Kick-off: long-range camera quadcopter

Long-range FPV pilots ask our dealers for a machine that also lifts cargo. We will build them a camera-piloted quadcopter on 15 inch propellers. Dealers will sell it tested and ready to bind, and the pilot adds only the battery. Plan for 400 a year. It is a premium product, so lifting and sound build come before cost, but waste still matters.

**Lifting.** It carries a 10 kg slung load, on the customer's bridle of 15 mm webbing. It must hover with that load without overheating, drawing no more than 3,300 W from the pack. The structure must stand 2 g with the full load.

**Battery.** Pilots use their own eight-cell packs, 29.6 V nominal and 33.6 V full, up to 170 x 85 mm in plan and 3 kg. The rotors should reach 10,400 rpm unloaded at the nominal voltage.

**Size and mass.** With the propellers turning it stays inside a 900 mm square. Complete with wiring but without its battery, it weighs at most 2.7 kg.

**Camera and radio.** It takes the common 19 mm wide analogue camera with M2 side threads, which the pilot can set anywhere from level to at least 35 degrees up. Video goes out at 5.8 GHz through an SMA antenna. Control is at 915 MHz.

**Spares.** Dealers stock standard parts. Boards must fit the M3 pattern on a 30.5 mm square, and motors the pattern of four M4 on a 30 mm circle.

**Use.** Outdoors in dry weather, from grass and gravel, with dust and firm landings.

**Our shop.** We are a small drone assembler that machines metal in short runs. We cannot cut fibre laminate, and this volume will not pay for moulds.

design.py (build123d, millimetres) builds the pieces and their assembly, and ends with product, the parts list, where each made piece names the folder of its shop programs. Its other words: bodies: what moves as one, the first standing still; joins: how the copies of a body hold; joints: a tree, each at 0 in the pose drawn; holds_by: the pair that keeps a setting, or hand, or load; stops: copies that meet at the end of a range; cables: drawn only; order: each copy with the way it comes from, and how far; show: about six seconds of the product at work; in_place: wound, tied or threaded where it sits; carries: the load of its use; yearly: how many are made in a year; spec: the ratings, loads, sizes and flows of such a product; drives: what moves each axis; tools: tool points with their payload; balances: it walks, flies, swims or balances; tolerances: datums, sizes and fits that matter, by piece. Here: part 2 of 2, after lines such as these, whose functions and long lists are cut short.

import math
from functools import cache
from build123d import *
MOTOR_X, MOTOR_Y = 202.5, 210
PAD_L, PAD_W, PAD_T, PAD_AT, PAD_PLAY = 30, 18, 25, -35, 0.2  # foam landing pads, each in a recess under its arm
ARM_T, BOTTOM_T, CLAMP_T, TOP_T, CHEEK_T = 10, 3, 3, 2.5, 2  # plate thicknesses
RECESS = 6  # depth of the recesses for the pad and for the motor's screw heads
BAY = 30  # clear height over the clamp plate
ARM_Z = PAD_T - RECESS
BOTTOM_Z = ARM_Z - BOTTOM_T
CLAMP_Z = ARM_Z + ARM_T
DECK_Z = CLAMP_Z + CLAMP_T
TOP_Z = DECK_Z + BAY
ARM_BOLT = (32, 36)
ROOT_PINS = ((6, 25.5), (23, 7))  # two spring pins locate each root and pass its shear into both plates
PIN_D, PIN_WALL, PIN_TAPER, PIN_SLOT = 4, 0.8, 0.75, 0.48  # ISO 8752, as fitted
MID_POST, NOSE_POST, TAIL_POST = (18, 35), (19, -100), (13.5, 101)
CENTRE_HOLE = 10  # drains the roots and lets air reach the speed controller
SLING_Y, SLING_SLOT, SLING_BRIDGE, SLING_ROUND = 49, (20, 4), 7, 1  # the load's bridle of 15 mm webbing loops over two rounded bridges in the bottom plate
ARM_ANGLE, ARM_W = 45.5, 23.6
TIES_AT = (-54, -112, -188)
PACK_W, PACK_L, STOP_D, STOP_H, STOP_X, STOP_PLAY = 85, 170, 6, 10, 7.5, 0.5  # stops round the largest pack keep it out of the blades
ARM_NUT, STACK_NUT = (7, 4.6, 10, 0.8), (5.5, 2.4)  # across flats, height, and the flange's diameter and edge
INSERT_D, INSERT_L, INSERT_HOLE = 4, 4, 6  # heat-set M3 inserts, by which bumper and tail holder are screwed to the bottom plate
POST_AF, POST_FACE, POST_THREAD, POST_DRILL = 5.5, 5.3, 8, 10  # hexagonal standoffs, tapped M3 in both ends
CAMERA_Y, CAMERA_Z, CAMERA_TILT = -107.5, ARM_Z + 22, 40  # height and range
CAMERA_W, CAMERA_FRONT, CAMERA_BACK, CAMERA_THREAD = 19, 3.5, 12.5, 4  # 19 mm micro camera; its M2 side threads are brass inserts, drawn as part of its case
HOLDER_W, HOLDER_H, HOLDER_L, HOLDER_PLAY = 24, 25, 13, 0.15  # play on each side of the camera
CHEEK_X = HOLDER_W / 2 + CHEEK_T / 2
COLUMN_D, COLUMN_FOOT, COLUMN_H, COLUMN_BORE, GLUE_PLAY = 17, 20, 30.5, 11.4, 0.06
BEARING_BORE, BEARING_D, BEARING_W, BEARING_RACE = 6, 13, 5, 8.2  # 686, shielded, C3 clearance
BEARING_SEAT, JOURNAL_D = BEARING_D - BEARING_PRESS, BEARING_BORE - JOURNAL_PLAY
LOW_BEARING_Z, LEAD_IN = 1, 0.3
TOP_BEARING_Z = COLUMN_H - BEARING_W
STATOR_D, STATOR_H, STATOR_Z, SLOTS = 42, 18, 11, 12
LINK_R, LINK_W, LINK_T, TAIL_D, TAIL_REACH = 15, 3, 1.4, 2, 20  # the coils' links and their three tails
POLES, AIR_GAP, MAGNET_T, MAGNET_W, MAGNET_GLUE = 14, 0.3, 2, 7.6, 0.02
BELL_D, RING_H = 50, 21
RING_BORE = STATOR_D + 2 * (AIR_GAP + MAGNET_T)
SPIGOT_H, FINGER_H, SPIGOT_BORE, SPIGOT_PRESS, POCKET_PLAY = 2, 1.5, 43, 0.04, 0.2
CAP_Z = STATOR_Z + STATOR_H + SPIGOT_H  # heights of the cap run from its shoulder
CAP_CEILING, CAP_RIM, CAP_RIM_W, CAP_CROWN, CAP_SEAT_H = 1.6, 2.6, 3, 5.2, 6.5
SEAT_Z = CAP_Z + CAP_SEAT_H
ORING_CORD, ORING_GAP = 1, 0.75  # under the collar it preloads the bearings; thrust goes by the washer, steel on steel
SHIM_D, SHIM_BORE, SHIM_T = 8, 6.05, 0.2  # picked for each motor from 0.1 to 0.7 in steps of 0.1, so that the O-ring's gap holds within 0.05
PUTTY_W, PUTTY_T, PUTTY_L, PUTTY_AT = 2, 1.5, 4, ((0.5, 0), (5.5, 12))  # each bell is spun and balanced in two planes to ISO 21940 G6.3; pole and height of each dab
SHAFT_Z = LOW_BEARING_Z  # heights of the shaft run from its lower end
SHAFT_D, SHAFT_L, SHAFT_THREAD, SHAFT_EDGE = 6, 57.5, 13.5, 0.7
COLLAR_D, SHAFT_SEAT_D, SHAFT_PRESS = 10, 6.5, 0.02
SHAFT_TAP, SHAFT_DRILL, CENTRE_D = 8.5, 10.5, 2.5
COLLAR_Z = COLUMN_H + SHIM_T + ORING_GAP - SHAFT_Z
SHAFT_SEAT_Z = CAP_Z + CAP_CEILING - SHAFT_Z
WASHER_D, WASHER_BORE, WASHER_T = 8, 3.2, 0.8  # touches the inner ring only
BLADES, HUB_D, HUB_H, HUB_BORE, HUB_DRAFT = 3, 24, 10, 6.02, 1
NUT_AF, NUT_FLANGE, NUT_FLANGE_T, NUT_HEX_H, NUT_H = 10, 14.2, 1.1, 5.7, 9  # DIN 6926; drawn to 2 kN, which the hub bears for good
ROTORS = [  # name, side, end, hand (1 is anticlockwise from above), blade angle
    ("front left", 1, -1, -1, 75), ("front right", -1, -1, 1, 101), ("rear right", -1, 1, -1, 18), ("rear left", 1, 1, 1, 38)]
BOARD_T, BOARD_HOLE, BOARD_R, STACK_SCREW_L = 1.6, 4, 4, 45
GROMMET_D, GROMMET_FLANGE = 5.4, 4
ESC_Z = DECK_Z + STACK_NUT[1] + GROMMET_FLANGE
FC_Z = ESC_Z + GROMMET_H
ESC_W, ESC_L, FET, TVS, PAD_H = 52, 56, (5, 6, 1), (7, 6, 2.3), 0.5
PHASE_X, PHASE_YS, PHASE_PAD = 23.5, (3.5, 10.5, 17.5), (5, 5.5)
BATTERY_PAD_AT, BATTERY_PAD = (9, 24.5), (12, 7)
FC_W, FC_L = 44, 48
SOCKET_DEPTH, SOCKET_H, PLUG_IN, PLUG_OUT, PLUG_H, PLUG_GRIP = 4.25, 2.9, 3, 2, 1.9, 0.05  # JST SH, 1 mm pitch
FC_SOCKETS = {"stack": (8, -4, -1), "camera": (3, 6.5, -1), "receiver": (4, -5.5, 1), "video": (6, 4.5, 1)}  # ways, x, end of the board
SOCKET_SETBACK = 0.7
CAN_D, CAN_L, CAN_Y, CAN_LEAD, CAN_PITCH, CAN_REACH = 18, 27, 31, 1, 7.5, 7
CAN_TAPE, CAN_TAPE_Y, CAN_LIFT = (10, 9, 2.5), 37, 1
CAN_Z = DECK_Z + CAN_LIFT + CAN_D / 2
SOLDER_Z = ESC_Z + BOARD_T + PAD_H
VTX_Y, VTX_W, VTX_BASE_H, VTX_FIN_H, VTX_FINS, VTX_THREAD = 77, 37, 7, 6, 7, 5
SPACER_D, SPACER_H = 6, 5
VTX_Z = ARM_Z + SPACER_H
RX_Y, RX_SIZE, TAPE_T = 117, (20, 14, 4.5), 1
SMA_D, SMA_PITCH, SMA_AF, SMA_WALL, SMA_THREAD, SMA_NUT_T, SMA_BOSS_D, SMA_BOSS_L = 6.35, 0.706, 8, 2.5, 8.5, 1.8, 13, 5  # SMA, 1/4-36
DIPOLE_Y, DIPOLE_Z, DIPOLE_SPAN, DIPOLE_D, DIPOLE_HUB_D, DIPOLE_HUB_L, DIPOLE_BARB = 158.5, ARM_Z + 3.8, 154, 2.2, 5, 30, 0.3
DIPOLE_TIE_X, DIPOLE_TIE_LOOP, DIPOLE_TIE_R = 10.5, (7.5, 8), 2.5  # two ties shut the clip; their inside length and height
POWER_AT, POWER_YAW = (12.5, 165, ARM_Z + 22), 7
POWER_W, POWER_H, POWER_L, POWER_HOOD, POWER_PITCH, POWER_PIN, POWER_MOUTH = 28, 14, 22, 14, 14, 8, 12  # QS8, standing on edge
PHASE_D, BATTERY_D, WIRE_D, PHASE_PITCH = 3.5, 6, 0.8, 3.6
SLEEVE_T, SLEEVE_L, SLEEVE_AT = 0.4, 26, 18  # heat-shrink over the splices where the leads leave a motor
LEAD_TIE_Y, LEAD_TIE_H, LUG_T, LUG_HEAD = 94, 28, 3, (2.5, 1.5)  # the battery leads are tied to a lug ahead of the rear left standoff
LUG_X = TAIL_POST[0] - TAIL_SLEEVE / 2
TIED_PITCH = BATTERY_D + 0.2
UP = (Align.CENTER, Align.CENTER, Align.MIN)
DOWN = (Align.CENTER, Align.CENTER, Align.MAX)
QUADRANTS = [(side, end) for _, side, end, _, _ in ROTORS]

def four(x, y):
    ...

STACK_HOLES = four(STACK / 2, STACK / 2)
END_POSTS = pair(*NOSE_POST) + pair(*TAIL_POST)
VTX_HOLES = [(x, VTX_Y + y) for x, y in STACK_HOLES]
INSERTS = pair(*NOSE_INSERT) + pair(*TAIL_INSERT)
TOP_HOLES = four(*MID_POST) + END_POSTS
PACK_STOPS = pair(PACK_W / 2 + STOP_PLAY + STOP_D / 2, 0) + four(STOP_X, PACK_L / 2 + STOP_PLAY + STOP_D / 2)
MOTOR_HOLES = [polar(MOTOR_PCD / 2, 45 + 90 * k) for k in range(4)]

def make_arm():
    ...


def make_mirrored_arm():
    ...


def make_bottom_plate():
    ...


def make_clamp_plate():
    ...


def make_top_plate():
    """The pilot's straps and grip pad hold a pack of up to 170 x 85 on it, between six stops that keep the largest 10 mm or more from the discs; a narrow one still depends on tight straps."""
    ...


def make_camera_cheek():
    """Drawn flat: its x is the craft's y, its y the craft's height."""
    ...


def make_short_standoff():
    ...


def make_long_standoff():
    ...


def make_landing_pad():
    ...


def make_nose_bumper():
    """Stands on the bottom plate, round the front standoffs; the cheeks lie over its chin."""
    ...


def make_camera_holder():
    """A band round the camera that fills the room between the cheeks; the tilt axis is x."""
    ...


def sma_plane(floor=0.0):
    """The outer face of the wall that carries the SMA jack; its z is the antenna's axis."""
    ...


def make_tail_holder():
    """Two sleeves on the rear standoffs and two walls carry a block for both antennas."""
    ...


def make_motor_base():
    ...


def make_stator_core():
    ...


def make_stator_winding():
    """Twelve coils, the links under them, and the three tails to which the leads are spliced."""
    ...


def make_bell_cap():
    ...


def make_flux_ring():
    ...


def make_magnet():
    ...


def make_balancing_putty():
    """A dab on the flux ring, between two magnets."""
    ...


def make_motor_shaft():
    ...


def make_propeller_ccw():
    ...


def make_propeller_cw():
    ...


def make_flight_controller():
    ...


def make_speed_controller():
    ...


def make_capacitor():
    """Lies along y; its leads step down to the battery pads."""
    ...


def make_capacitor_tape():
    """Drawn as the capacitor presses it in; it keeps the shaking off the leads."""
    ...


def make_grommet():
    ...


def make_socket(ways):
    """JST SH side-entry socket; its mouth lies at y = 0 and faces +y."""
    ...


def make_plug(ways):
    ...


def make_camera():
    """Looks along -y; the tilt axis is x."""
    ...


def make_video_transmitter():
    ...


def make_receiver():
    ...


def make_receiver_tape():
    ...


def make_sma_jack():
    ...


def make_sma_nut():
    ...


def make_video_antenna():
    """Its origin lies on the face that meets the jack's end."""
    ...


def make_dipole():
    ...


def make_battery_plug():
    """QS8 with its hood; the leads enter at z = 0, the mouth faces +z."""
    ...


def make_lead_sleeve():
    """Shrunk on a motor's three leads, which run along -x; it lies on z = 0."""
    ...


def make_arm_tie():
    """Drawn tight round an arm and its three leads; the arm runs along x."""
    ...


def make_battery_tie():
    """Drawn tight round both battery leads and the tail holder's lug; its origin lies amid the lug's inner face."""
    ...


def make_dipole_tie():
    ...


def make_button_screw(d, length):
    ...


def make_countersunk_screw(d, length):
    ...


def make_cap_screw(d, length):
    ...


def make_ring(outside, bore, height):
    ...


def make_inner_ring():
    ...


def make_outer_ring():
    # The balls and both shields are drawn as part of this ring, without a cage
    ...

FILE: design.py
def make_spring_pin(length):
    """Its slot faces -y."""
    with BuildPart() as pin:
        Cylinder(PIN_D / 2, length, align=DOWN)
        chamfer(pin.edges().filter_by(GeomType.CIRCLE), PIN_TAPER, PIN_WALL / 2)
        Cylinder(PIN_D / 2 - PIN_WALL, length, align=DOWN, mode=Mode.SUBTRACT)
        Box(PIN_SLOT, PIN_D, length, align=(Align.CENTER, Align.MAX, Align.MAX), mode=Mode.SUBTRACT)
    return pin.part


def make_insert():
    with BuildPart() as insert:
        Cylinder(INSERT_D / 2, INSERT_L, align=DOWN)
        Cylinder(1.5, INSERT_L, align=DOWN, mode=Mode.SUBTRACT)
    return insert.part


def make_nut(d, across, height, flange=0, edge=0):
    with BuildPart() as nut:
        with BuildSketch():
            RegularPolygon(across / 2, 6, major_radius=False)
        extrude(amount=height)
        if flange:
            Cylinder(flange / 2, edge, align=UP)
            with Locations((0, 0, edge)):
                Cone(flange / 2, across / 2, edge, align=UP)
        Cylinder(d / 2, height, align=UP, mode=Mode.SUBTRACT)
    return nut.part


def make_lock_nut(d, across, hexagon, height, flange=0):
    with BuildPart() as nut:
        with BuildSketch():
            RegularPolygon(across / 2, 6, major_radius=False)
        extrude(amount=hexagon)
        with Locations((0, 0, hexagon)):
            Cone(0.47 * across, 0.4 * across, height - hexagon, align=UP)
        if flange:
            Cylinder(flange / 2, NUT_FLANGE_T, align=UP)
            with Locations((0, 0, NUT_FLANGE_T)):
                Cone(flange / 2, across / 2, NUT_FLANGE_T, align=UP)
        Cylinder(d / 2, height, align=UP, mode=Mode.SUBTRACT)
    return nut.part


def make_o_ring():
    with BuildPart() as ring:
        Torus((SHAFT_D + ORING_CORD) / 2, ORING_CORD / 2)
    return ring.part


# ---------------------------------------------------------------- places

def heading(side, end):
    return math.degrees(math.atan2(end * math.sin(math.radians(ARM_ANGLE)), side * math.cos(math.radians(ARM_ANGLE))))


FLIP = Rot(180, 0, 0)
MOTORS = [Pos(side * MOTOR_X, end * MOTOR_Y, CLAMP_Z) * Rot(0, 0, heading(side, end)) for side, end in QUADRANTS]
BELLS = [Pos(side * MOTOR_X, end * MOTOR_Y, CLAMP_Z) * Rot(0, 0, angle) for _, side, end, _, angle in ROTORS]
ARMS = [motor * Pos(0, 0, -ARM_T) for motor in MOTORS]
PINS = [Pos(side * x, end * y, DECK_Z) * Rot(0, 0, heading(side, end) + 90) for side, end in QUADRANTS for x, y in ROOT_PINS]  # slots in the line of the load
CAMERA = Pos(0, CAMERA_Y, CAMERA_Z)
SMA = Location(sma_plane())
SOCKETS = {name: Pos(x, end * (FC_L / 2 - SOCKET_SETBACK), FC_Z + BOARD_T) * Rot(0, 0, 90 - 90 * end) for name, (_, x, end) in FC_SOCKETS.items()}
SOCKETS["esc"] = Pos(FC_SOCKETS["stack"][1], SOCKET_SETBACK - ESC_L / 2, ESC_Z + BOARD_T) * Rot(0, 0, 180)
POWER = Pos(POWER_AT) * Rot(0, 0, -POWER_YAW) * Rot(0, -90, 0) * Rot(-90, 0, 0)

if __name__ == "__main__":
    arm, mirrored_arm, cheek, pad = make_arm(), make_mirrored_arm(), make_camera_cheek(), make_landing_pad()
    tie, dipole_tie, sleeve, putty = make_arm_tie(), make_dipole_tie(), make_lead_sleeve(), make_balancing_putty()
    pin, insert, shim = make_spring_pin(DECK_Z - BOTTOM_Z), make_insert(), make_ring(SHIM_D, SHIM_BORE, SHIM_T)
    short_post, long_post, grommet = make_short_standoff(), make_long_standoff(), make_grommet()
    base, core, winding = make_motor_base(), make_stator_core(), make_stator_winding()
    cap, ring, magnet, shaft = make_bell_cap(), make_flux_ring(), make_magnet(), make_motor_shaft()
    inner, outer = make_inner_ring(), make_outer_ring()
    o_ring, washer, spacer = make_o_ring(), make_ring(WASHER_D, WASHER_BORE, WASHER_T), make_ring(SPACER_D, WASHER_BORE, SPACER_H)
    pack_stop = make_ring(STOP_D, 3, STOP_H)
    prop_cw, prop_ccw = make_propeller_cw(), make_propeller_ccw()
    prop_nut, stack_nut = make_lock_nut(SHAFT_D, NUT_AF, NUT_HEX_H, NUT_H, NUT_FLANGE), make_lock_nut(3, 5.5, 2.4, 4)
    nut_m3, nut_m4 = make_nut(3, *STACK_NUT), make_nut(4, *ARM_NUT)
    camera_screw, stack_screw, top_screw = make_cap_screw(2, 8), make_cap_screw(3, STACK_SCREW_L), make_countersunk_screw(3, 8)
    assembly = Compound(children=[
        Pos(0, 0, BOTTOM_Z) * make_bottom_plate(),  # Bottom plate-1
        *[place * mirrored_arm for place in ARMS[0::2]],  # Mirrored arm
        *[place * arm for place in ARMS[1::2]],  # Arm
        *[place * pin for place in PINS],  # Root pin
        Pos(0, 0, CLAMP_Z) * make_clamp_plate(),  # Clamp plate-1
        Pos(0, 0, TOP_Z) * make_top_plate(),  # Top plate-1
        *[Pos(x, y, DECK_Z) * nut_m4 for x, y in four(*ARM_BOLT)],  # Arm nut
        *[Pos(x, y, DECK_Z) * nut_m3 for x, y in STACK_HOLES],  # Stack nut
        *[Pos(x, y, BOTTOM_Z) * FLIP * make_button_screw(4, 22) for x, y in four(*ARM_BOLT)],  # Arm bolt with thread lock
        *[Pos(x, y, BOTTOM_Z) * FLIP * make_button_screw(3, 22) for x, y in four(*MID_POST)],  # Standoff bolt with thread lock
        *[Pos(x, y, BOTTOM_Z) * FLIP * stack_screw for x, y in STACK_HOLES],  # Stack screw with thread lock
        *[Pos(x, y, DECK_Z) * short_post for x, y in four(*MID_POST)],  # Short standoff
        *[Pos(x, y, ARM_Z) * long_post for x, y in END_POSTS],  # Long standoff
        *[Pos(x, y, BOTTOM_Z) * FLIP * make_button_screw(3, 8) for x, y in END_POSTS],  # Bottom screw with thread lock
        *[Pos(x, y, TOP_Z + TOP_T) * top_screw for x, y in TOP_HOLES],  # Top screw with nylon patch
        *[Pos(x, y, TOP_Z + TOP_T) * pack_stop for x, y in PACK_STOPS],  # Pack stop
        *[Pos(x, y, TOP_Z) * FLIP * make_button_screw(3, 8) for x, y in PACK_STOPS],  # Stop screw with nylon patch
        *[motor * Pos(PAD_AT, 0, -CLAMP_Z) * pad for motor in MOTORS],  # Landing pad
        *[place * Pos(u, 0, 0) * tie for place in ARMS for u in TIES_AT],  # Arm tie
        *[motor * Pos(-SLEEVE_AT, 0, 0) * sleeve for motor in MOTORS],  # Lead sleeve
        *[motor * base for motor in MOTORS],  # Motor base
        *[motor * Pos(0, 0, STATOR_Z) * core for motor in MOTORS],  # Stator core
        *[motor * Pos(0, 0, STATOR_Z) * winding for motor in MOTORS],  # Stator winding
        *[motor * Pos(0, 0, z) * outer for motor in MOTORS for z in (LOW_BEARING_Z, TOP_BEARING_Z)],  # Bearing outer ring
        *[bell * Pos(0, 0, z) * inner for bell in BELLS for z in (LOW_BEARING_Z, TOP_BEARING_Z)],  # Bearing inner ring
        *[motor * Pos(x, y, RECESS - ARM_T) * FLIP * make_button_screw(4, 10) for motor in MOTORS for x, y in MOTOR_HOLES],  # Motor screw with thread lock
        *[bell * Pos(0, 0, SHAFT_Z) * shaft for bell in BELLS],  # Motor shaft
        *[bell * Pos(0, 0, CAP_Z) * cap for bell in BELLS],  # Bell cap
        *[bell * Pos(0, 0, CAP_Z - RING_H) * ring for bell in BELLS],  # Flux ring
        *[bell * Rot(0, 0, 360 * k / POLES) * Pos(0, 0, STATOR_Z) * magnet for bell in BELLS for k in range(POLES)],  # Rotor magnet
        *[bell * Rot(0, 0, 360 * k / POLES) * Pos(0, 0, STATOR_Z + z) * putty for bell in BELLS for k, z in PUTTY_AT],  # Balancing putty
        *[bell * Pos(0, 0, COLUMN_H) * shim for bell in BELLS],  # Preload shim
        *[bell * Pos(0, 0, COLUMN_H + SHIM_T + ORING_GAP / 2) * o_ring for bell in BELLS],  # Preload O-ring
        *[bell * Pos(0, 0, SHAFT_Z - WASHER_T) * washer for bell in BELLS],  # Shaft washer
        *[bell * Pos(0, 0, SHAFT_Z - WASHER_T) * FLIP * make_button_screw(3, 8) for bell in BELLS],  # Shaft screw with thread lock
        *[bell * Pos(0, 0, SEAT_Z) * prop_cw for bell in BELLS[0::2]],  # Propeller CW
        *[bell * Pos(0, 0, SEAT_Z) * prop_ccw for bell in BELLS[1::2]],  # Propeller CCW
        *[bell * Pos(0, 0, SEAT_Z + HUB_H) * prop_nut for bell in BELLS],  # Flanged lock nut
        Pos(0, 0, ESC_Z) * make_speed_controller(),  # Speed controller-1
        Pos(0, CAN_Y, CAN_Z) * make_capacitor(),  # Capacitor-1
        Pos(0, CAN_TAPE_Y, DECK_Z) * make_capacitor_tape(),  # Capacitor tape-1
        Pos(0, 0, FC_Z) * make_flight_controller(),  # Flight controller-1
        *[Pos(x, y, z - GROMMET_FLANGE) * grommet for z in (ESC_Z, FC_Z) for x, y in STACK_HOLES],  # Grommet
        *[Pos(x, y, FC_Z + BOARD_T + GROMMET_FLANGE) * stack_nut for x, y in STACK_HOLES],  # Stack lock nut
        *[SOCKETS[name] * make_socket(8) for name in ("stack", "esc")],  # Stack socket
        *[SOCKETS[name] * make_plug(8) for name in ("stack", "esc")],  # Stack plug
        SOCKETS["camera"] * make_socket(3),  # Camera socket-1
        SOCKETS["camera"] * make_plug(3),  # Camera plug-1
        SOCKETS["receiver"] * make_socket(4),  # Receiver socket-1
        SOCKETS["receiver"] * make_plug(4),  # Receiver plug-1
        SOCKETS["video"] * make_socket(6),  # Video socket-1
        SOCKETS["video"] * make_plug(6),  # Video plug-1
        Pos(0, 0, ARM_Z) * make_nose_bumper(),  # Nose bumper-1
        *[Pos(x - CHEEK_T / 2, 0, 0) * Location(Plane.YZ) * cheek for x in (CHEEK_X, -CHEEK_X)],  # Camera cheek
        CAMERA * make_camera_holder(),  # Camera holder-1
        CAMERA * make_camera(),  # Camera-1
        *[CAMERA * Rot(0, turn, 0) * Pos(0, 0, HOLDER_W / 2 + CHEEK_T) * camera_screw for turn in (90, -90)],  # Camera screw with nylon patch
        Pos(0, VTX_Y, VTX_Z) * make_video_transmitter(),  # Video transmitter-1
        *[Pos(x, y, ARM_Z) * spacer for x, y in VTX_HOLES],  # Transmitter spacer
        *[Pos(x, y, BOTTOM_Z) * FLIP * make_button_screw(3, 12) for x, y in VTX_HOLES],  # Transmitter screw with thread lock
        Pos(0, RX_Y, ARM_Z) * make_receiver_tape(),  # Receiver tape-1
        Pos(0, RX_Y, ARM_Z + TAPE_T) * make_receiver(),  # Receiver-1
        Pos(0, 0, ARM_Z) * make_tail_holder(),  # Tail holder-1
        SMA * Pos(0, 0, -SMA_WALL) * make_sma_jack(),  # SMA jack-1
        SMA * make_sma_nut(),  # SMA nut with thread lock-1
        SMA * Pos(0, 0, SMA_THREAD) * make_video_antenna(),  # Video antenna-1
        Pos(0, DIPOLE_Y, DIPOLE_Z) * make_dipole(),  # Dipole antenna-1
        *[Pos(x, 0, ARM_Z) * dipole_tie for x in (DIPOLE_TIE_X, -DIPOLE_TIE_X)],  # Dipole tie
        *[Pos(x, y, ARM_Z) * FLIP * insert for x, y in INSERTS],  # Holder insert
        *[Pos(x, y, BOTTOM_Z) * FLIP * make_button_screw(3, 8) for x, y in INSERTS],  # Holder screw with thread lock
        POWER * make_battery_plug(),  # Battery plug-1
        Pos(LUG_X, LEAD_TIE_Y, ARM_Z + LEAD_TIE_H) * make_battery_tie(),  # Battery tie-1
    ])


# ---------------------------------------------------------------- product

def copies(piece, count, first=1):
    return [f"{piece}-{k}" for k in range(first, first + count)]


def thread(male, d, pitch, start, end):
    return {"male": male, "d": d, "pitch": pitch, "from": list(start), "to": list(end)}


def lead(d, finish, points, start=None, end=None, bodies=()):
    """A cable that runs smoothly through points; bodies names those of its first points that aren't on the frame."""
    points = [Vector(p) for p in points]
    steps = [(b - a).normalized() for a, b in zip(points, points[1:])]
    ways = [Vector(start or steps[0]), *(a + b for a, b in zip(steps, steps[1:])), Vector(end or steps[-1])]
    on = [*bodies, *["frame"] * len(points)]
    return {"d": d, "finish": finish, "through": [[body, list(p), list(way.normalized())] for body, p, way in zip(on, points, ways)]}


def at(place, x=0, y=0, z=0):
    return (place * Pos(x, y, z)).position


WIDE_LOOPS = [[(36, 3.5), (52, 11), (63, 30), (69.5, 53)], [(35, 10.5), (48, 16.5), (58.5, 33), (65.8, 55)], [(33, 17.5), (44.5, 22), (54, 35), (62, 57)]]
CLOSE_LOOPS = [[(32, 7.5), (45, 21), (55.5, 37), (66.5, 56)], [(31, 14), (42, 24.5), (52, 39), (63.3, 58)], [(30, 20.7), (39, 28.3), (48.5, 41), (60, 60)]]
LOOP_SLACK = {(1, 1): 1.15, (-1, -1): 0.75, (1, -1): 0.1, (-1, 1): -0.1}  # 0 is the close loop, 1 the wide one
LOOP_HEIGHTS = (SOLDER_Z + PHASE_D / 2, DECK_Z + 9, DECK_Z + 6.5, DECK_Z + 1.5)


def phase_lead(side, end, k):
    """One of a motor's three leads, from its pad on the speed controller to the winding's tail."""
    slack = LOOP_SLACK[side, end]
    loop = [(x + slack * (u - x), y + slack * (v - y)) for (x, y), (u, v) in zip(CLOSE_LOOPS[k], WIDE_LOOPS[k])]
    along = [at(MOTORS[-1], u, (k - 1) * PHASE_PITCH, PHASE_D / 2 + 0.05) for u in (TIES_AT[2], TIES_AT[2] + 12, TIES_AT[1], TIES_AT[0] - 6, TIES_AT[0])]
    along += [at(MOTORS[-1], -u, (k - 1) * PHASE_PITCH, SLEEVE_T + PHASE_PITCH / 2) for u in (SLEEVE_AT + SLEEVE_L, TAIL_REACH)]
    points = [(PHASE_X, PHASE_YS[k], LOOP_HEIGHTS[0]), *((x, y, z) for (x, y), z in zip(loop, LOOP_HEIGHTS)), *map(tuple, along)]
    return lead(PHASE_D, "black silicone", [(side * x, end * y, z) for x, y, z in points])


def harness(colours, points, start, end, bodies=()):
    """The wires of a JST SH lead, side by side across the craft; the first lies toward -x."""
    shifts = [Vector(k - (len(colours) - 1) / 2, 0, 0) for k in range(len(colours))]
    return [lead(WIRE_D, f"{colour} silicone", [Vector(p) + shift for p in points], start, end, bodies) for colour, shift in zip(colours, shifts)]


def plug_mouth(name):
    return at(SOCKETS[name], 0, PLUG_OUT, SOCKET_H / 2)


def in_bay(*points):
    """Points whose heights count from the clamp plate."""
    return [(x, y, DECK_Z + z) for x, y, z in points]


def battery_lead(pole, finish, ahead, behind):
    """From its pad past the capacitor, through the tie and over the tail holder's shoulder; plus is 1, and lies on top."""
    x, z = LUG_X - TIED_PITCH / 2, ARM_Z + LEAD_TIE_H + pole * TIED_PITCH / 2
    pad = (pole * (BATTERY_PAD_AT[0] + BATTERY_D / 2), BATTERY_PAD_AT[1], SOLDER_Z + BATTERY_D / 2)
    points = [pad, *in_bay(*ahead), (x, LEAD_TIE_Y - 3, z), (x, LEAD_TIE_Y + 3, z), (x, TAIL_POST[1] + 3, z), *in_bay(*behind), at(POWER, pole * POWER_PITCH / 2)]
    return lead(BATTERY_D, finish, points, (0, 1, 0), at(POWER, z=1) - at(POWER))


PLATE = {"material": "aluminium 7075-T6"}
BLACK_SCREW = {"finish": "blackened steel"}
TIE = {"bought": "cable tie 2.5 x 100, nylon, 80 N", "material": "pa66", "finish": "black plastic", "grams": 0.3, "flexible": True}
STATOR = "wound motor stator 4218, 12 slots, 350 KV with N45SH magnets, 80 A, 14 AWG leads"
ESC = "four-channel brushless speed controller 4 x 80 A, 100 A peak, 4S to 8S, 33.6 V, with TVS diode and settable current limit"
PROPELLER = {"material": "PA6-GF30", "finish": "#1e1e1e plastic", "grams": 48}


def jst(ways, part):
    return {"bought": f"JST SH {part}, {ways} ways, keyed, 1 A", "material": "PA6", "finish": "dark grey plastic", "grams": round(0.03 * ways, 2)}


def rotor_copies(k):
    """What turns with rotor k, counted from 1."""
    once = ["Motor shaft", "Bell cap", "Flux ring", "Preload O-ring", "Preload shim", "Shaft washer", "Shaft screw with thread lock", "Flanged lock nut"]
    return [f"{piece}-{k}" for piece in once] + [prop_copy(k)] + copies("Bearing inner ring", 2, 2 * k - 1) + glued_in_bell(k)


def glued_in_bell(k):
    return copies("Rotor magnet", POLES, POLES * (k - 1) + 1) + copies("Balancing putty", 2, 2 * k - 1)


def arm_copy(k):
    return f"{'Mirrored arm' if k % 2 else 'Arm'}-{(k + 1) // 2}"


def prop_copy(k):
    return f"Propeller {'CW' if k % 2 else 'CCW'}-{(k + 1) // 2}"


def motor_joins(k):
    return [
        [f"Stator core-{k}", f"Motor base-{k}", "glue"], [f"Bell cap-{k}", f"Motor shaft-{k}", "press"],
        [f"Flux ring-{k}", f"Bell cap-{k}", "press"],  # pressed on with retaining compound
        *[[ring, f"Motor base-{k}", "press"] for ring in copies("Bearing outer ring", 2, 2 * k - 1)],
        *[[copy, f"Flux ring-{k}", "glue"] for copy in glued_in_bell(k)]]


def put(names, way=(0, 0, 1), travel=40):
    return {"put": [names] if isinstance(names, str) else names, "from": list(way), "travel": travel}


BELOW = (0, 0, -1)
AFT = tuple(sma_plane().z_dir)


def motor_steps(k):
    return [
        {"group": f"bell {k}", "steps": [
            {"put": [f"Bell cap-{k}"]}, put(f"Motor shaft-{k}", BELOW), put(f"Flux ring-{k}", BELOW, 15),
            put(copies("Rotor magnet", POLES, POLES * (k - 1) + 1), BELOW, 35), put(copies("Balancing putty", 2, 2 * k - 1), BELOW, 35),
            put(f"Preload O-ring-{k}", BELOW, 35), put(f"Preload shim-{k}", BELOW, 35)]},
        {"group": f"motor {k}", "steps": [
            {"put": [f"Motor base-{k}"]},
            put([f"Bearing outer ring-{2 * k - 1}", f"Bearing inner ring-{2 * k - 1}"], BELOW, 15),
            put([f"Bearing outer ring-{2 * k}", f"Bearing inner ring-{2 * k}"], travel=15),
            put([f"Stator core-{k}", f"Stator winding-{k}"]), put(f"@bell {k}"),
            put(f"Shaft washer-{k}", BELOW, 10), put(f"Shaft screw with thread lock-{k}", BELOW, 15)]},
        put(f"@motor {k}"), put(f"Lead sleeve-{k}", at(MOTORS[k - 1], -1) - at(MOTORS[k - 1])), put(copies("Motor screw with thread lock", 4, 4 * k - 3), BELOW, 25)]


product = {
    "name": "15 inch long-range FPV quadcopter",
    "yearly": 400,
    "balances": True,
    "pieces": {
        "Arm": {"folder": "arm", **PLATE, "finish": "#2a2a2a paint"},
        "Mirrored arm": {"folder": "mirrored_arm", **PLATE, "finish": "#2a2a2a paint"},
        "Bottom plate": {"folder": "bottom_plate", **PLATE, "finish": "#2a2a2a paint"},
        "Clamp plate": {"folder": "clamp_plate", **PLATE, "finish": "#2a2a2a paint"},
        "Top plate": {"folder": "top_plate", **PLATE, "finish": "#4a4a48 paint"},
        "Camera cheek": {"folder": "camera_cheek", **PLATE, "finish": "#2a2a2a paint"},
        "Short standoff": {"folder": "short_standoff", "material": "aluminium 6061-T6", "finish": "black anodised",
                           "threads": [thread(False, 3, 0.5, (0, 0, z), (0, 0, abs(z - POST_THREAD))) for z in (0, BAY)]},
        "Long standoff": {"folder": "long_standoff", "material": "aluminium 6061-T6", "finish": "black anodised",
                          "threads": [thread(False, 3, 0.5, (0, 0, z), (0, 0, abs(z - POST_THREAD))) for z in (0, TOP_Z - ARM_Z)]},
        "Landing pad": {"folder": "landing_pad", "material": "foam", "finish": "black foam"},
        "Nose bumper": {"folder": "nose_bumper", "material": "PA12", "finish": "black plastic"},
        "Camera holder": {"folder": "camera_holder", "material": "PA12", "finish": "black plastic"},
        "Tail holder": {"folder": "tail_holder", "material": "PA12", "finish": "black plastic"},
        "Motor base": {"folder": "motor_base", "material": "aluminium 6061-T6", "finish": "black anodised"},
        "Bell cap": {"folder": "bell_cap", "material": "aluminium 6061-T6", "finish": "black anodised"},
        "Flux ring": {"folder": "flux_ring", "material": "structural steel S355", "finish": "black paint"},
        "Motor shaft": {"folder": "motor_shaft", "material": "stainless steel 420", "finish": "stainless steel",
                        "threads": [thread(True, SHAFT_D, 1, (0, 0, SHAFT_L), (0, 0, SHAFT_L - SHAFT_THREAD)), thread(False, 3, 0.5, (0, 0, 0), (0, 0, SHAFT_TAP))]},
        "Flight controller": {"folder": "flight_controller", "material": "FR4", "finish": "#1c2420 plastic"},
        "Propeller CW": {"bought": "three-blade propeller 15 x 7, clockwise, glass-filled nylon, bore 6, balanced", **PROPELLER},
        "Propeller CCW": {"bought": "three-blade propeller 15 x 7, anticlockwise, glass-filled nylon, bore 6, balanced", **PROPELLER},
        "Stator core": {"bought": STATOR, "material": "electrical steel", "finish": "dark grey steel", "grams": 94},
        "Stator winding": {"bought": STATOR, "material": "copper", "finish": "#40261a copper", "grams": 52},
        "Rotor magnet": {"bought": "neodymium arc magnet N42SH, 18 x 7.6 x 2", "material": "neodymium", "finish": "nickel", "grams": 2.1},
        "Bearing outer ring": {"bought": "BEARING 686"},
        "Bearing inner ring": {"bought": "BEARING 686"},
        "Preload O-ring": {"bought": "ORING 6x1"},
        "Preload shim": {"bought": "shim washer 6 x 8 x 0.2, stainless, from a set of 0.1 to 0.7", "material": "stainless steel", "finish": "stainless steel", "grams": 0.03},
        "Balancing putty": {"bought": "two-part epoxy balancing putty", "material": "epoxy", "finish": "blue plastic", "grams": 0.03},
        "Shaft washer": {"bought": "plain washer M3, 3.2 x 8 x 0.8, NF E 25-513 M, zinc steel", "material": "steel", "finish": "zinc steel", "grams": 0.27},
        "Flanged lock nut": {"bought": "flanged nylon-insert lock nut M6, DIN 6926", "material": "steel", "finish": "blackened steel", "grams": 4.2,
                             "threads": [thread(False, SHAFT_D, 1, (0, 0, 0), (0, 0, NUT_H))]},
        "Root pin": {"bought": "slotted spring pin ISO 8752 4 x 16, heavy duty, 11.24 kN", "material": "spring steel", "finish": "oiled spring steel", "grams": 0.933},
        "Arm nut": {"bought": "flange nut M4, smooth, class 8, zinc plated", "material": "steel, class 8", **BLACK_SCREW, "grams": 1.46,
                    "threads": [thread(False, 4, 0.7, (0, 0, 0), (0, 0, ARM_NUT[1]))]},
        "Stack nut": {"bought": "ISO4032 M3", **BLACK_SCREW},
        "Holder insert": {"bought": "INSERT M3x4"},
        "Stack lock nut": {"bought": "ISO10511 M3"},
        "Arm bolt with thread lock": {"bought": "ISO7380 M4x22", **BLACK_SCREW},
        "Motor screw with thread lock": {"bought": "ISO7380 M4x10", **BLACK_SCREW},
        "Standoff bolt with thread lock": {"bought": "ISO7380 M3x22", **BLACK_SCREW},
        "Stack screw with thread lock": {"bought": "socket cap screw M3 x 45, threaded to the head, class 12.9", "material": "steel", **BLACK_SCREW, "grams": 2.4,
                        "threads": [thread(True, 3, 0.5, (0, 0, -STACK_SCREW_L), (0, 0, 0))]},
        "Bottom screw with thread lock": {"bought": "ISO7380 M3x8", **BLACK_SCREW},
        "Holder screw with thread lock": {"bought": "ISO7380 M3x8", **BLACK_SCREW},
        "Top screw with nylon patch": {"bought": "ISO10642 M3x8", **BLACK_SCREW},
        "Pack stop": {"bought": "nylon round standoff M3 x 10, tapped through, outside 6", "material": "pa66", "finish": "black plastic", "grams": 0.24,
                      "threads": [thread(False, 3, 0.5, (0, 0, 0), (0, 0, STOP_H))]},
        "Stop screw with nylon patch": {"bought": "ISO7380 M3x8", **BLACK_SCREW},
        "Shaft screw with thread lock": {"bought": "ISO7380 M3x8", **BLACK_SCREW},
        "Transmitter screw with thread lock": {"bought": "ISO7380 M3x12", **BLACK_SCREW},
        "Camera screw with nylon patch": {"bought": "ISO4762 M2x8", **BLACK_SCREW},
        "Transmitter spacer": {"bought": "aluminium round spacer M3 x 5, plain, outside 6", "material": "aluminium", "finish": "plain aluminium", "grams": 0.27},
        "Arm tie": TIE, "Battery tie": TIE, "Dipole tie": TIE,
        "Lead sleeve": {"bought": "heat-shrink sleeve 12.7, 2:1, polyolefin", "material": "polyolefin", "finish": "black plastic", "grams": 0.3},
        "Grommet": {"bought": "silicone soft-mount grommet M3, for a 4 mm hole", "material": "silicone", "finish": "yellow rubber", "grams": 0.15},
        "Speed controller": {"bought": ESC, "material": "FR4", "finish": "#20262a plastic", "grams": 41},
        "Capacitor": {"bought": "hybrid polymer capacitor 560 uF 63 V, 18 x 27, ESR 4 mOhm, 35 A ripple at 90 C on its case", "material": "aluminium", "finish": "black plastic", "grams": 11},
        "Capacitor tape": {"bought": "double-sided foam tape 2.5 mm", "material": "foam", "finish": "grey foam", "grams": 0.1},
        "Stack socket": jst(8, "socket"), "Stack plug": jst(8, "plug"),
        "Camera socket": jst(3, "socket"), "Camera plug": jst(3, "plug"),
        "Receiver socket": jst(4, "socket"), "Receiver plug": jst(4, "plug"),
        "Video socket": jst(6, "socket"), "Video plug": jst(6, "plug"),
        "Camera": {"bought": "analogue FPV camera 19 x 19, 1500 lines, 5 V 0.6 W", "material": "ABS", "finish": "black plastic", "grams": 9,
                   "threads": [thread(False, 2, 0.4, (way * CAMERA_W / 2, 0, 0), (way * (CAMERA_W / 2 - CAMERA_THREAD), 0, 0)) for way in (1, -1)]},
        "Video transmitter": {"bought": "video transmitter 5.8 GHz, 3 W out, 9 V 1.4 A, with heat sink", "material": "aluminium", "finish": "black anodised", "grams": 24,
                              "threads": [thread(False, 3, 0.5, (x, y, 0), (x, y, VTX_THREAD)) for x, y in STACK_HOLES]},
        "Receiver": {"bought": "radio control receiver 915 MHz, 5 V 0.1 A, in heat-shrink", "material": "FR4", "finish": "black plastic", "grams": 2},
        "Receiver tape": {"bought": "double-sided foam tape 1 mm", "material": "foam", "finish": "grey foam", "grams": 0.1},
        "SMA jack": {"bought": "SMA bulkhead jack on an MMCX pigtail", "material": "brass", "finish": "gold", "grams": 3,
                     "threads": [thread(True, SMA_D, SMA_PITCH, (0, 0, 0), (0, 0, SMA_WALL + SMA_THREAD))]},
        "SMA nut with thread lock": {"bought": "SMA panel nut 1/4-36", "material": "brass", "finish": "gold", "grams": 0.4,
                    "threads": [thread(False, SMA_D, SMA_PITCH, (0, 0, 0), (0, 0, SMA_NUT_T))]},
        "Video antenna": {"bought": "circular polarised antenna 5.8 GHz, 150 mm, SMA", "material": "ABS", "finish": "black plastic", "grams": 12,
                          "threads": [thread(False, SMA_D, SMA_PITCH, (0, 0, -4), (0, 0, 0))]},
        "Dipole antenna": {"bought": "T dipole antenna 915 MHz, on a U.FL lead", "material": "PVC", "finish": "dark grey plastic", "grams": 3},
        "Battery plug": {"bought": "QS8-S anti-spark battery plug with hood, 8 mm contacts, keyed, 180 A lasting, 300 A peak", "material": "PA6", "finish": "#e2c068 plastic", "grams": 24},
    },
    "bodies": {
        "frame": ["Bottom plate-1"],
        **{f"{name} rotor": rotor_copies(k) for k, (name, *_) in enumerate(ROTORS, 1)},
        "camera": ["Camera-1", "Camera holder-1", *copies("Camera screw with nylon patch", 2)],
    },

    "joins": [
        *[join for k in range(1, 5) for join in motor_joins(k)],
        *[[pin, held, "press"] for k in range(1, 5) for pin in copies("Root pin", 2, 2 * k - 1) for held in ("Bottom plate-1", arm_copy(k), "Clamp plate-1")],
        *[[insert, holder, "press"] for first, holder in ((1, "Nose bumper-1"), (3, "Tail holder-1")) for insert in copies("Holder insert", 2, first)],
        *[[f"Landing pad-{k}", arm_copy(k), "glue"] for k in range(1, 5)],
        *[[tie, arm_copy(k // len(TIES_AT) + 1), "tie"] for k, tie in enumerate(copies("Arm tie", 4 * len(TIES_AT)))],
        *[[f"{name} socket-1", "Flight controller-1", "solder"] for name in ("Stack", "Camera", "Receiver", "Video")],
        *[[f"{name} plug-1", f"{name} socket-1", "press"] for name in ("Stack", "Camera", "Receiver", "Video")],  # friction-locked plugs, pulled by hand
        ["Stack socket-2", "Speed controller-1", "solder"], ["Stack plug-2", "Stack socket-2", "press"],  # this socket comes on the bought board
        ["Capacitor-1", "Speed controller-1", "solder"], ["Capacitor tape-1", "Clamp plate-1", "glue"], ["Capacitor-1", "Capacitor tape-1", "glue"],
        ["Receiver tape-1", "Bottom plate-1", "glue"], ["Receiver-1", "Receiver tape-1", "glue"],
        ["Dipole antenna-1", "Tail holder-1", "snap"], *[[tie, "Tail holder-1", "tie"] for tie in ["Battery tie-1", *copies("Dipole tie", 2)]],
    ],
    "joints": [
        *[{"name": name, "type": "hinge", "on": "frame", "moves": f"{name} rotor", "at": [side * MOTOR_X, end * MOTOR_Y, CLAMP_Z + COLUMN_H / 2], "axis": [0, 0, 1]}
          for name, side, end, _, _ in ROTORS],
        {"name": "camera tilt", "type": "hinge", "on": "frame", "moves": "camera", "at": [0, CAMERA_Y, CAMERA_Z], "axis": [-1, 0, 0], "range": [0, CAMERA_TILT],
         "holds_by": ["Camera holder-1", "Camera cheek-1"]},
    ],
    "stops": [{"joint": "camera tilt", "at": angle, "between": ["Camera holder-1", "Camera cheek-1"]} for angle in (0, CAMERA_TILT)],
    # 363 rpm/V and 0.026 N m/A: 40 A lasting, 80 A at peak; on 29.6 V 10,700 rpm unloaded, about 9,000 rpm and 70 N with the propeller
    "drives": [{"joint": name, "by": [f"Stator core-{k}", f"Flux ring-{k}"], "rated": 1.05, "peak": 2.1, "speed": 64200, "brake": False} for k, (name, *_) in enumerate(ROTORS, 1)],
    "tools": [{"on": "Bottom plate-1", "at": [0, CENTRE_HOLE / 2, BOTTOM_Z], "payload_kg": 10}],
    "carries": [{"on": ["Bottom plate-1"], "newtons": 98}, {"on": ["Top plate-1"], "newtons": 30}],  # the slung load; the pilot's battery
    "tolerances": {
        "Motor base": {"features": [*({"at": [0, 0, z + BEARING_W / 2], "size": "JS6"} for z in (LOW_BEARING_Z, TOP_BEARING_Z)),
                                    *({"at": [(COLUMN_BORE + BEARING_SEAT) / 4, 0, z], "place": 0.03} for z in (LOW_BEARING_Z + BEARING_W, TOP_BEARING_Z))]},
        "Motor shaft": {"features": [{"at": [JOURNAL_D / 2, 0, COLLAR_Z / 2], "size": "js5"}, {"at": [(COLLAR_D + SHAFT_D) / 4, 0, COLLAR_Z], "place": 0.03},
                                     {"at": [(SHAFT_SEAT_D + SHAFT_PRESS) / 2, 0, SHAFT_SEAT_Z + 1], "size": "js5"}]},
        "Bell cap": {"features": [{"at": [0, 0, CAP_CROWN], "d": SHAFT_SEAT_D, "size": "H6"}, {"at": [(RING_BORE + SPIGOT_PRESS) / 2, 0, -SPIGOT_H / 2], "size": "js6"}]},
        "Flux ring": {"features": [{"at": [RING_BORE / 2, 0, RING_H / 2], "size": "JS6"}]},
    },
    # Rails
    #   battery, 29.6 V (33.6 full): the pilot's 8S pack, QS8 plug, two 8 AWG leads, speed controller with its capacitor and TVS diode
    #     about 20 A hovering empty, 111 A with the full load (131 A on a flat pack), 160 A at most at the drives' lasting torque: the plug bears 180 A
    #     250 A in a burst of full throttle; the speed controller is set to draw 70 A a channel at most, 280 A in all: the plug bears 300 A
    #     the motors' 80 A peak flows at part duty, while they speed up; the ripple in laden hover is 31 A, 3.8 W in the capacitor, which lies in the open wash
    #     no fuse, as on all such craft: the flight controller reads volts and current, and overlays them on the pilot's video
    #     the plug is drawn unmated and dead, lying aft; 72 mm of lead are free behind the tie, and a half turn takes 57
    #     for flight it is turned up behind the pack, and the mated pair goes under the pack's strap: the leads then pass the blades' level 20 mm or more from the discs
    #   battery to the flight controller: stack harness, 0.55 A, 0.7 A on a flat pack
    #   9 V: step-down converter on the flight controller; feeds the video transmitter, 1.4 A
    #   5 V: step-down converter on the flight controller; feeds camera, receiver and the 3.3 V regulator, 0.4 A
    #   3.3 V: from 5 V or USB; feeds processor, sensors, flash and overlay chip, 0.17 A
    # Motors: each on one 80 A channel of the speed controller by three 14 AWG leads; back-EMF sensing, no encoder, no brake
    #   the leads come with the stator; their splices lie in the sleeve, and are drawn as plain ends
    # Stack harness: battery, ground, four motor signals, current sense, telemetry
    # Camera: three-way lead to the overlay chip. Video transmitter: six-way lead; coaxial pigtail to the SMA jack
    # Receiver: four-way serial lead; coaxial lead to the dipole
    # Stop: the pilot's arming switch or a lost link stops the motor signals; pulling the battery plug cuts all power
    "cables": [
        *[phase_lead(side, end, k) for side, end in QUADRANTS for k in range(3)],
        battery_lead(1, "#8c1c22 silicone", [(11.8, 36, 13.5), (12.5, 58, 16.5), (6.6, 81, 18)], [(9.5, 135, 17)]),
        battery_lead(-1, "black silicone", [(-11.8, 36, 13.5), (-11.8, 48, 13.5), (-11, 58.5, 14), (-5.5, 70, 13.5), (3.4, 82, 12.2)], [(6.5, 116, 10.2), (9.3, 131, 5.2), (11.5, 148, 2)]),
        *harness(["red", "black", *["white"] * 6], [plug_mouth("stack"), *in_bay((-4, -31, 18.4), (-4, -35, 13.9), (-4, -32, 9.7)), plug_mouth("esc")], (0, -1, 0), (0, 1, 0)),
        *harness(["yellow", "black", "red"], [at(CAMERA, 0, CAMERA_BACK + PLUG_OUT), *in_bay((-2, -77, 0), (0, -64, 8), (3, -55, 23), (6, -41, 24)), plug_mouth("camera")], (0, 1, 0), (0, 1, 0), ["camera"]),
        *harness(["white", "yellow", "black", "black", "red", "red"],
                 [plug_mouth("video"), *in_bay((4, 34, 21), (1, 55, 21.5), (0, 61, 15)), (0, VTX_Y - VTX_W / 2 + 3, VTX_Z + VTX_BASE_H + SOCKET_DEPTH)], (0, 1, 0), BELOW),
        *harness(["red", "black", "white", "yellow"],
                 [plug_mouth("receiver"), *in_bay((-5.5, 36, 21), (-5.5, 60, 23), (-5.5, 90, 19), (-5.5, 108, 6)), (-5.5, RX_Y - 3, ARM_Z + TAPE_T + RX_SIZE[2])], (0, 1, 0), BELOW),
        lead(2, "brown PVC", [(0, VTX_Y + VTX_W / 2 + 4, VTX_Z + VTX_BASE_H - 2), (0, 125, ARM_Z + 8.5), at(SMA, z=-SMA_WALL - 9)], (0, 1, 0), AFT),
        lead(1.1, "grey PVC", [(0, RX_Y + RX_SIZE[1] / 2, DIPOLE_Z), (0, DIPOLE_Y - 8, DIPOLE_Z)]),
    ],
    "order": [
        {"put": ["Bottom plate-1"]},
        *[step for k in range(1, 5) for step in (
            {"group": f"arm {k}", "steps": [{"put": [arm_copy(k)]}, put(copies("Root pin", 2, 2 * k - 1), travel=20)]}, put(f"@arm {k}"))],
        put("Clamp plate-1"), put(copies("Arm bolt with thread lock", 4), BELOW), put(copies("Arm nut", 4), travel=15),
        put(copies("Stack screw with thread lock", 4), BELOW, 55), put(copies("Stack nut", 4)),
        put(copies("Short standoff", 4) + copies("Long standoff", 4)),
        put(copies("Standoff bolt with thread lock", 4) + copies("Bottom screw with thread lock", 4), BELOW),
        *[step for k in range(1, 5) for step in motor_steps(k)],
        put("Capacitor tape-1"),
        {"group": "speed controller", "steps": [
            {"put": ["Speed controller-1"]}, put(["Stack socket-2", "Capacitor-1"], travel=15), put(copies("Grommet", 4), travel=15)]}, put("@speed controller"),
        {"group": "flight controller", "steps": [
            {"put": ["Flight controller-1"]}, put(["Stack socket-1", "Camera socket-1", "Receiver socket-1", "Video socket-1"], travel=10),
            put(copies("Grommet", 4, 5), travel=15)]}, put("@flight controller"),
        put(copies("Stack lock nut", 4), travel=15),
        {"group": "bumper", "steps": [{"put": ["Nose bumper-1"]}, put(copies("Holder insert", 2), BELOW, 10)]}, put("@bumper", travel=50),
        {"group": "camera", "steps": [
            {"put": ["Camera holder-1"]}, put("Camera-1", (0, 1, 0)), put("Camera cheek-1", (1, 0, 0), 10), put("Camera cheek-2", (-1, 0, 0), 10),
            put("Camera screw with nylon patch-1", (1, 0, 0), 15), put("Camera screw with nylon patch-2", (-1, 0, 0), 15)]}, put("@camera", travel=50),
        put(copies("Transmitter spacer", 4)), put("Video transmitter-1"), put(copies("Transmitter screw with thread lock", 4), BELOW),
        put("Receiver tape-1"), put("Receiver-1"),
        {"group": "tail", "steps": [
            {"put": ["Tail holder-1"]}, put(copies("Holder insert", 2, 3), BELOW, 10), put("SMA jack-1", [-v for v in AFT], 34), put("SMA nut with thread lock-1", AFT, 15),
            put("Dipole antenna-1", (0, 1, 0), 20), {"put": copies("Dipole tie", 2), "in_place": "tied"}]},
        put("@tail", travel=50), put(copies("Holder screw with thread lock", 4), BELOW, 15), put("Video antenna-1", AFT, 15),
        put(copies("Stack plug", 2) + ["Camera plug-1"], (0, -1, 0), 6), put(["Receiver plug-1", "Video plug-1"], (0, 1, 0), 5),
        put("Battery plug-1", (0, 1, 0)),
        {"put": copies("Arm tie", 4 * len(TIES_AT)) + ["Battery tie-1"], "in_place": "tied"},
        {"group": "deck", "steps": [
            {"put": ["Top plate-1"]}, put(copies("Pack stop", 6), travel=15), put(copies("Stop screw with nylon patch", 6), BELOW, 15)]},
        put("@deck"), put(copies("Top screw with nylon patch", 8)), put(copies("Landing pad", 4), BELOW, 15),
        put([prop_copy(k) for k in range(1, 5)]), put(copies("Flanged lock nut", 4), travel=20),
    ],
    "show": [
        {"move": {"camera tilt": 30}, "seconds": 1},
        {"move": {name: hand * 360 for name, _, _, hand, _ in ROTORS}, "seconds": 1.5},
        {"move": {name: hand * 2880 for name, _, _, hand, _ in ROTORS}, "seconds": 3, "steady": True},
        {"move": {"camera tilt": 0}, "seconds": 1},
    ],
    "spec": {"grams": 2430, "volts": 29.6, "watts": 3300, "use": "outdoor", "rpm": 10400,
             "loads": [*({"on": base, "newtons": 83, "way": [0, 0, 1]} for base in copies("Motor base", 4)),
                       *({"on": "Bottom plate-1", "newtons": 98, "way": [0, 0, -1], "at": [0, end * SLING_Y, ARM_Z]} for end in (-1, 1))],
             "mates": [["Clamp plate-1", "holes 30.5"], ["Arm-1", "PCD 30"]]},
}
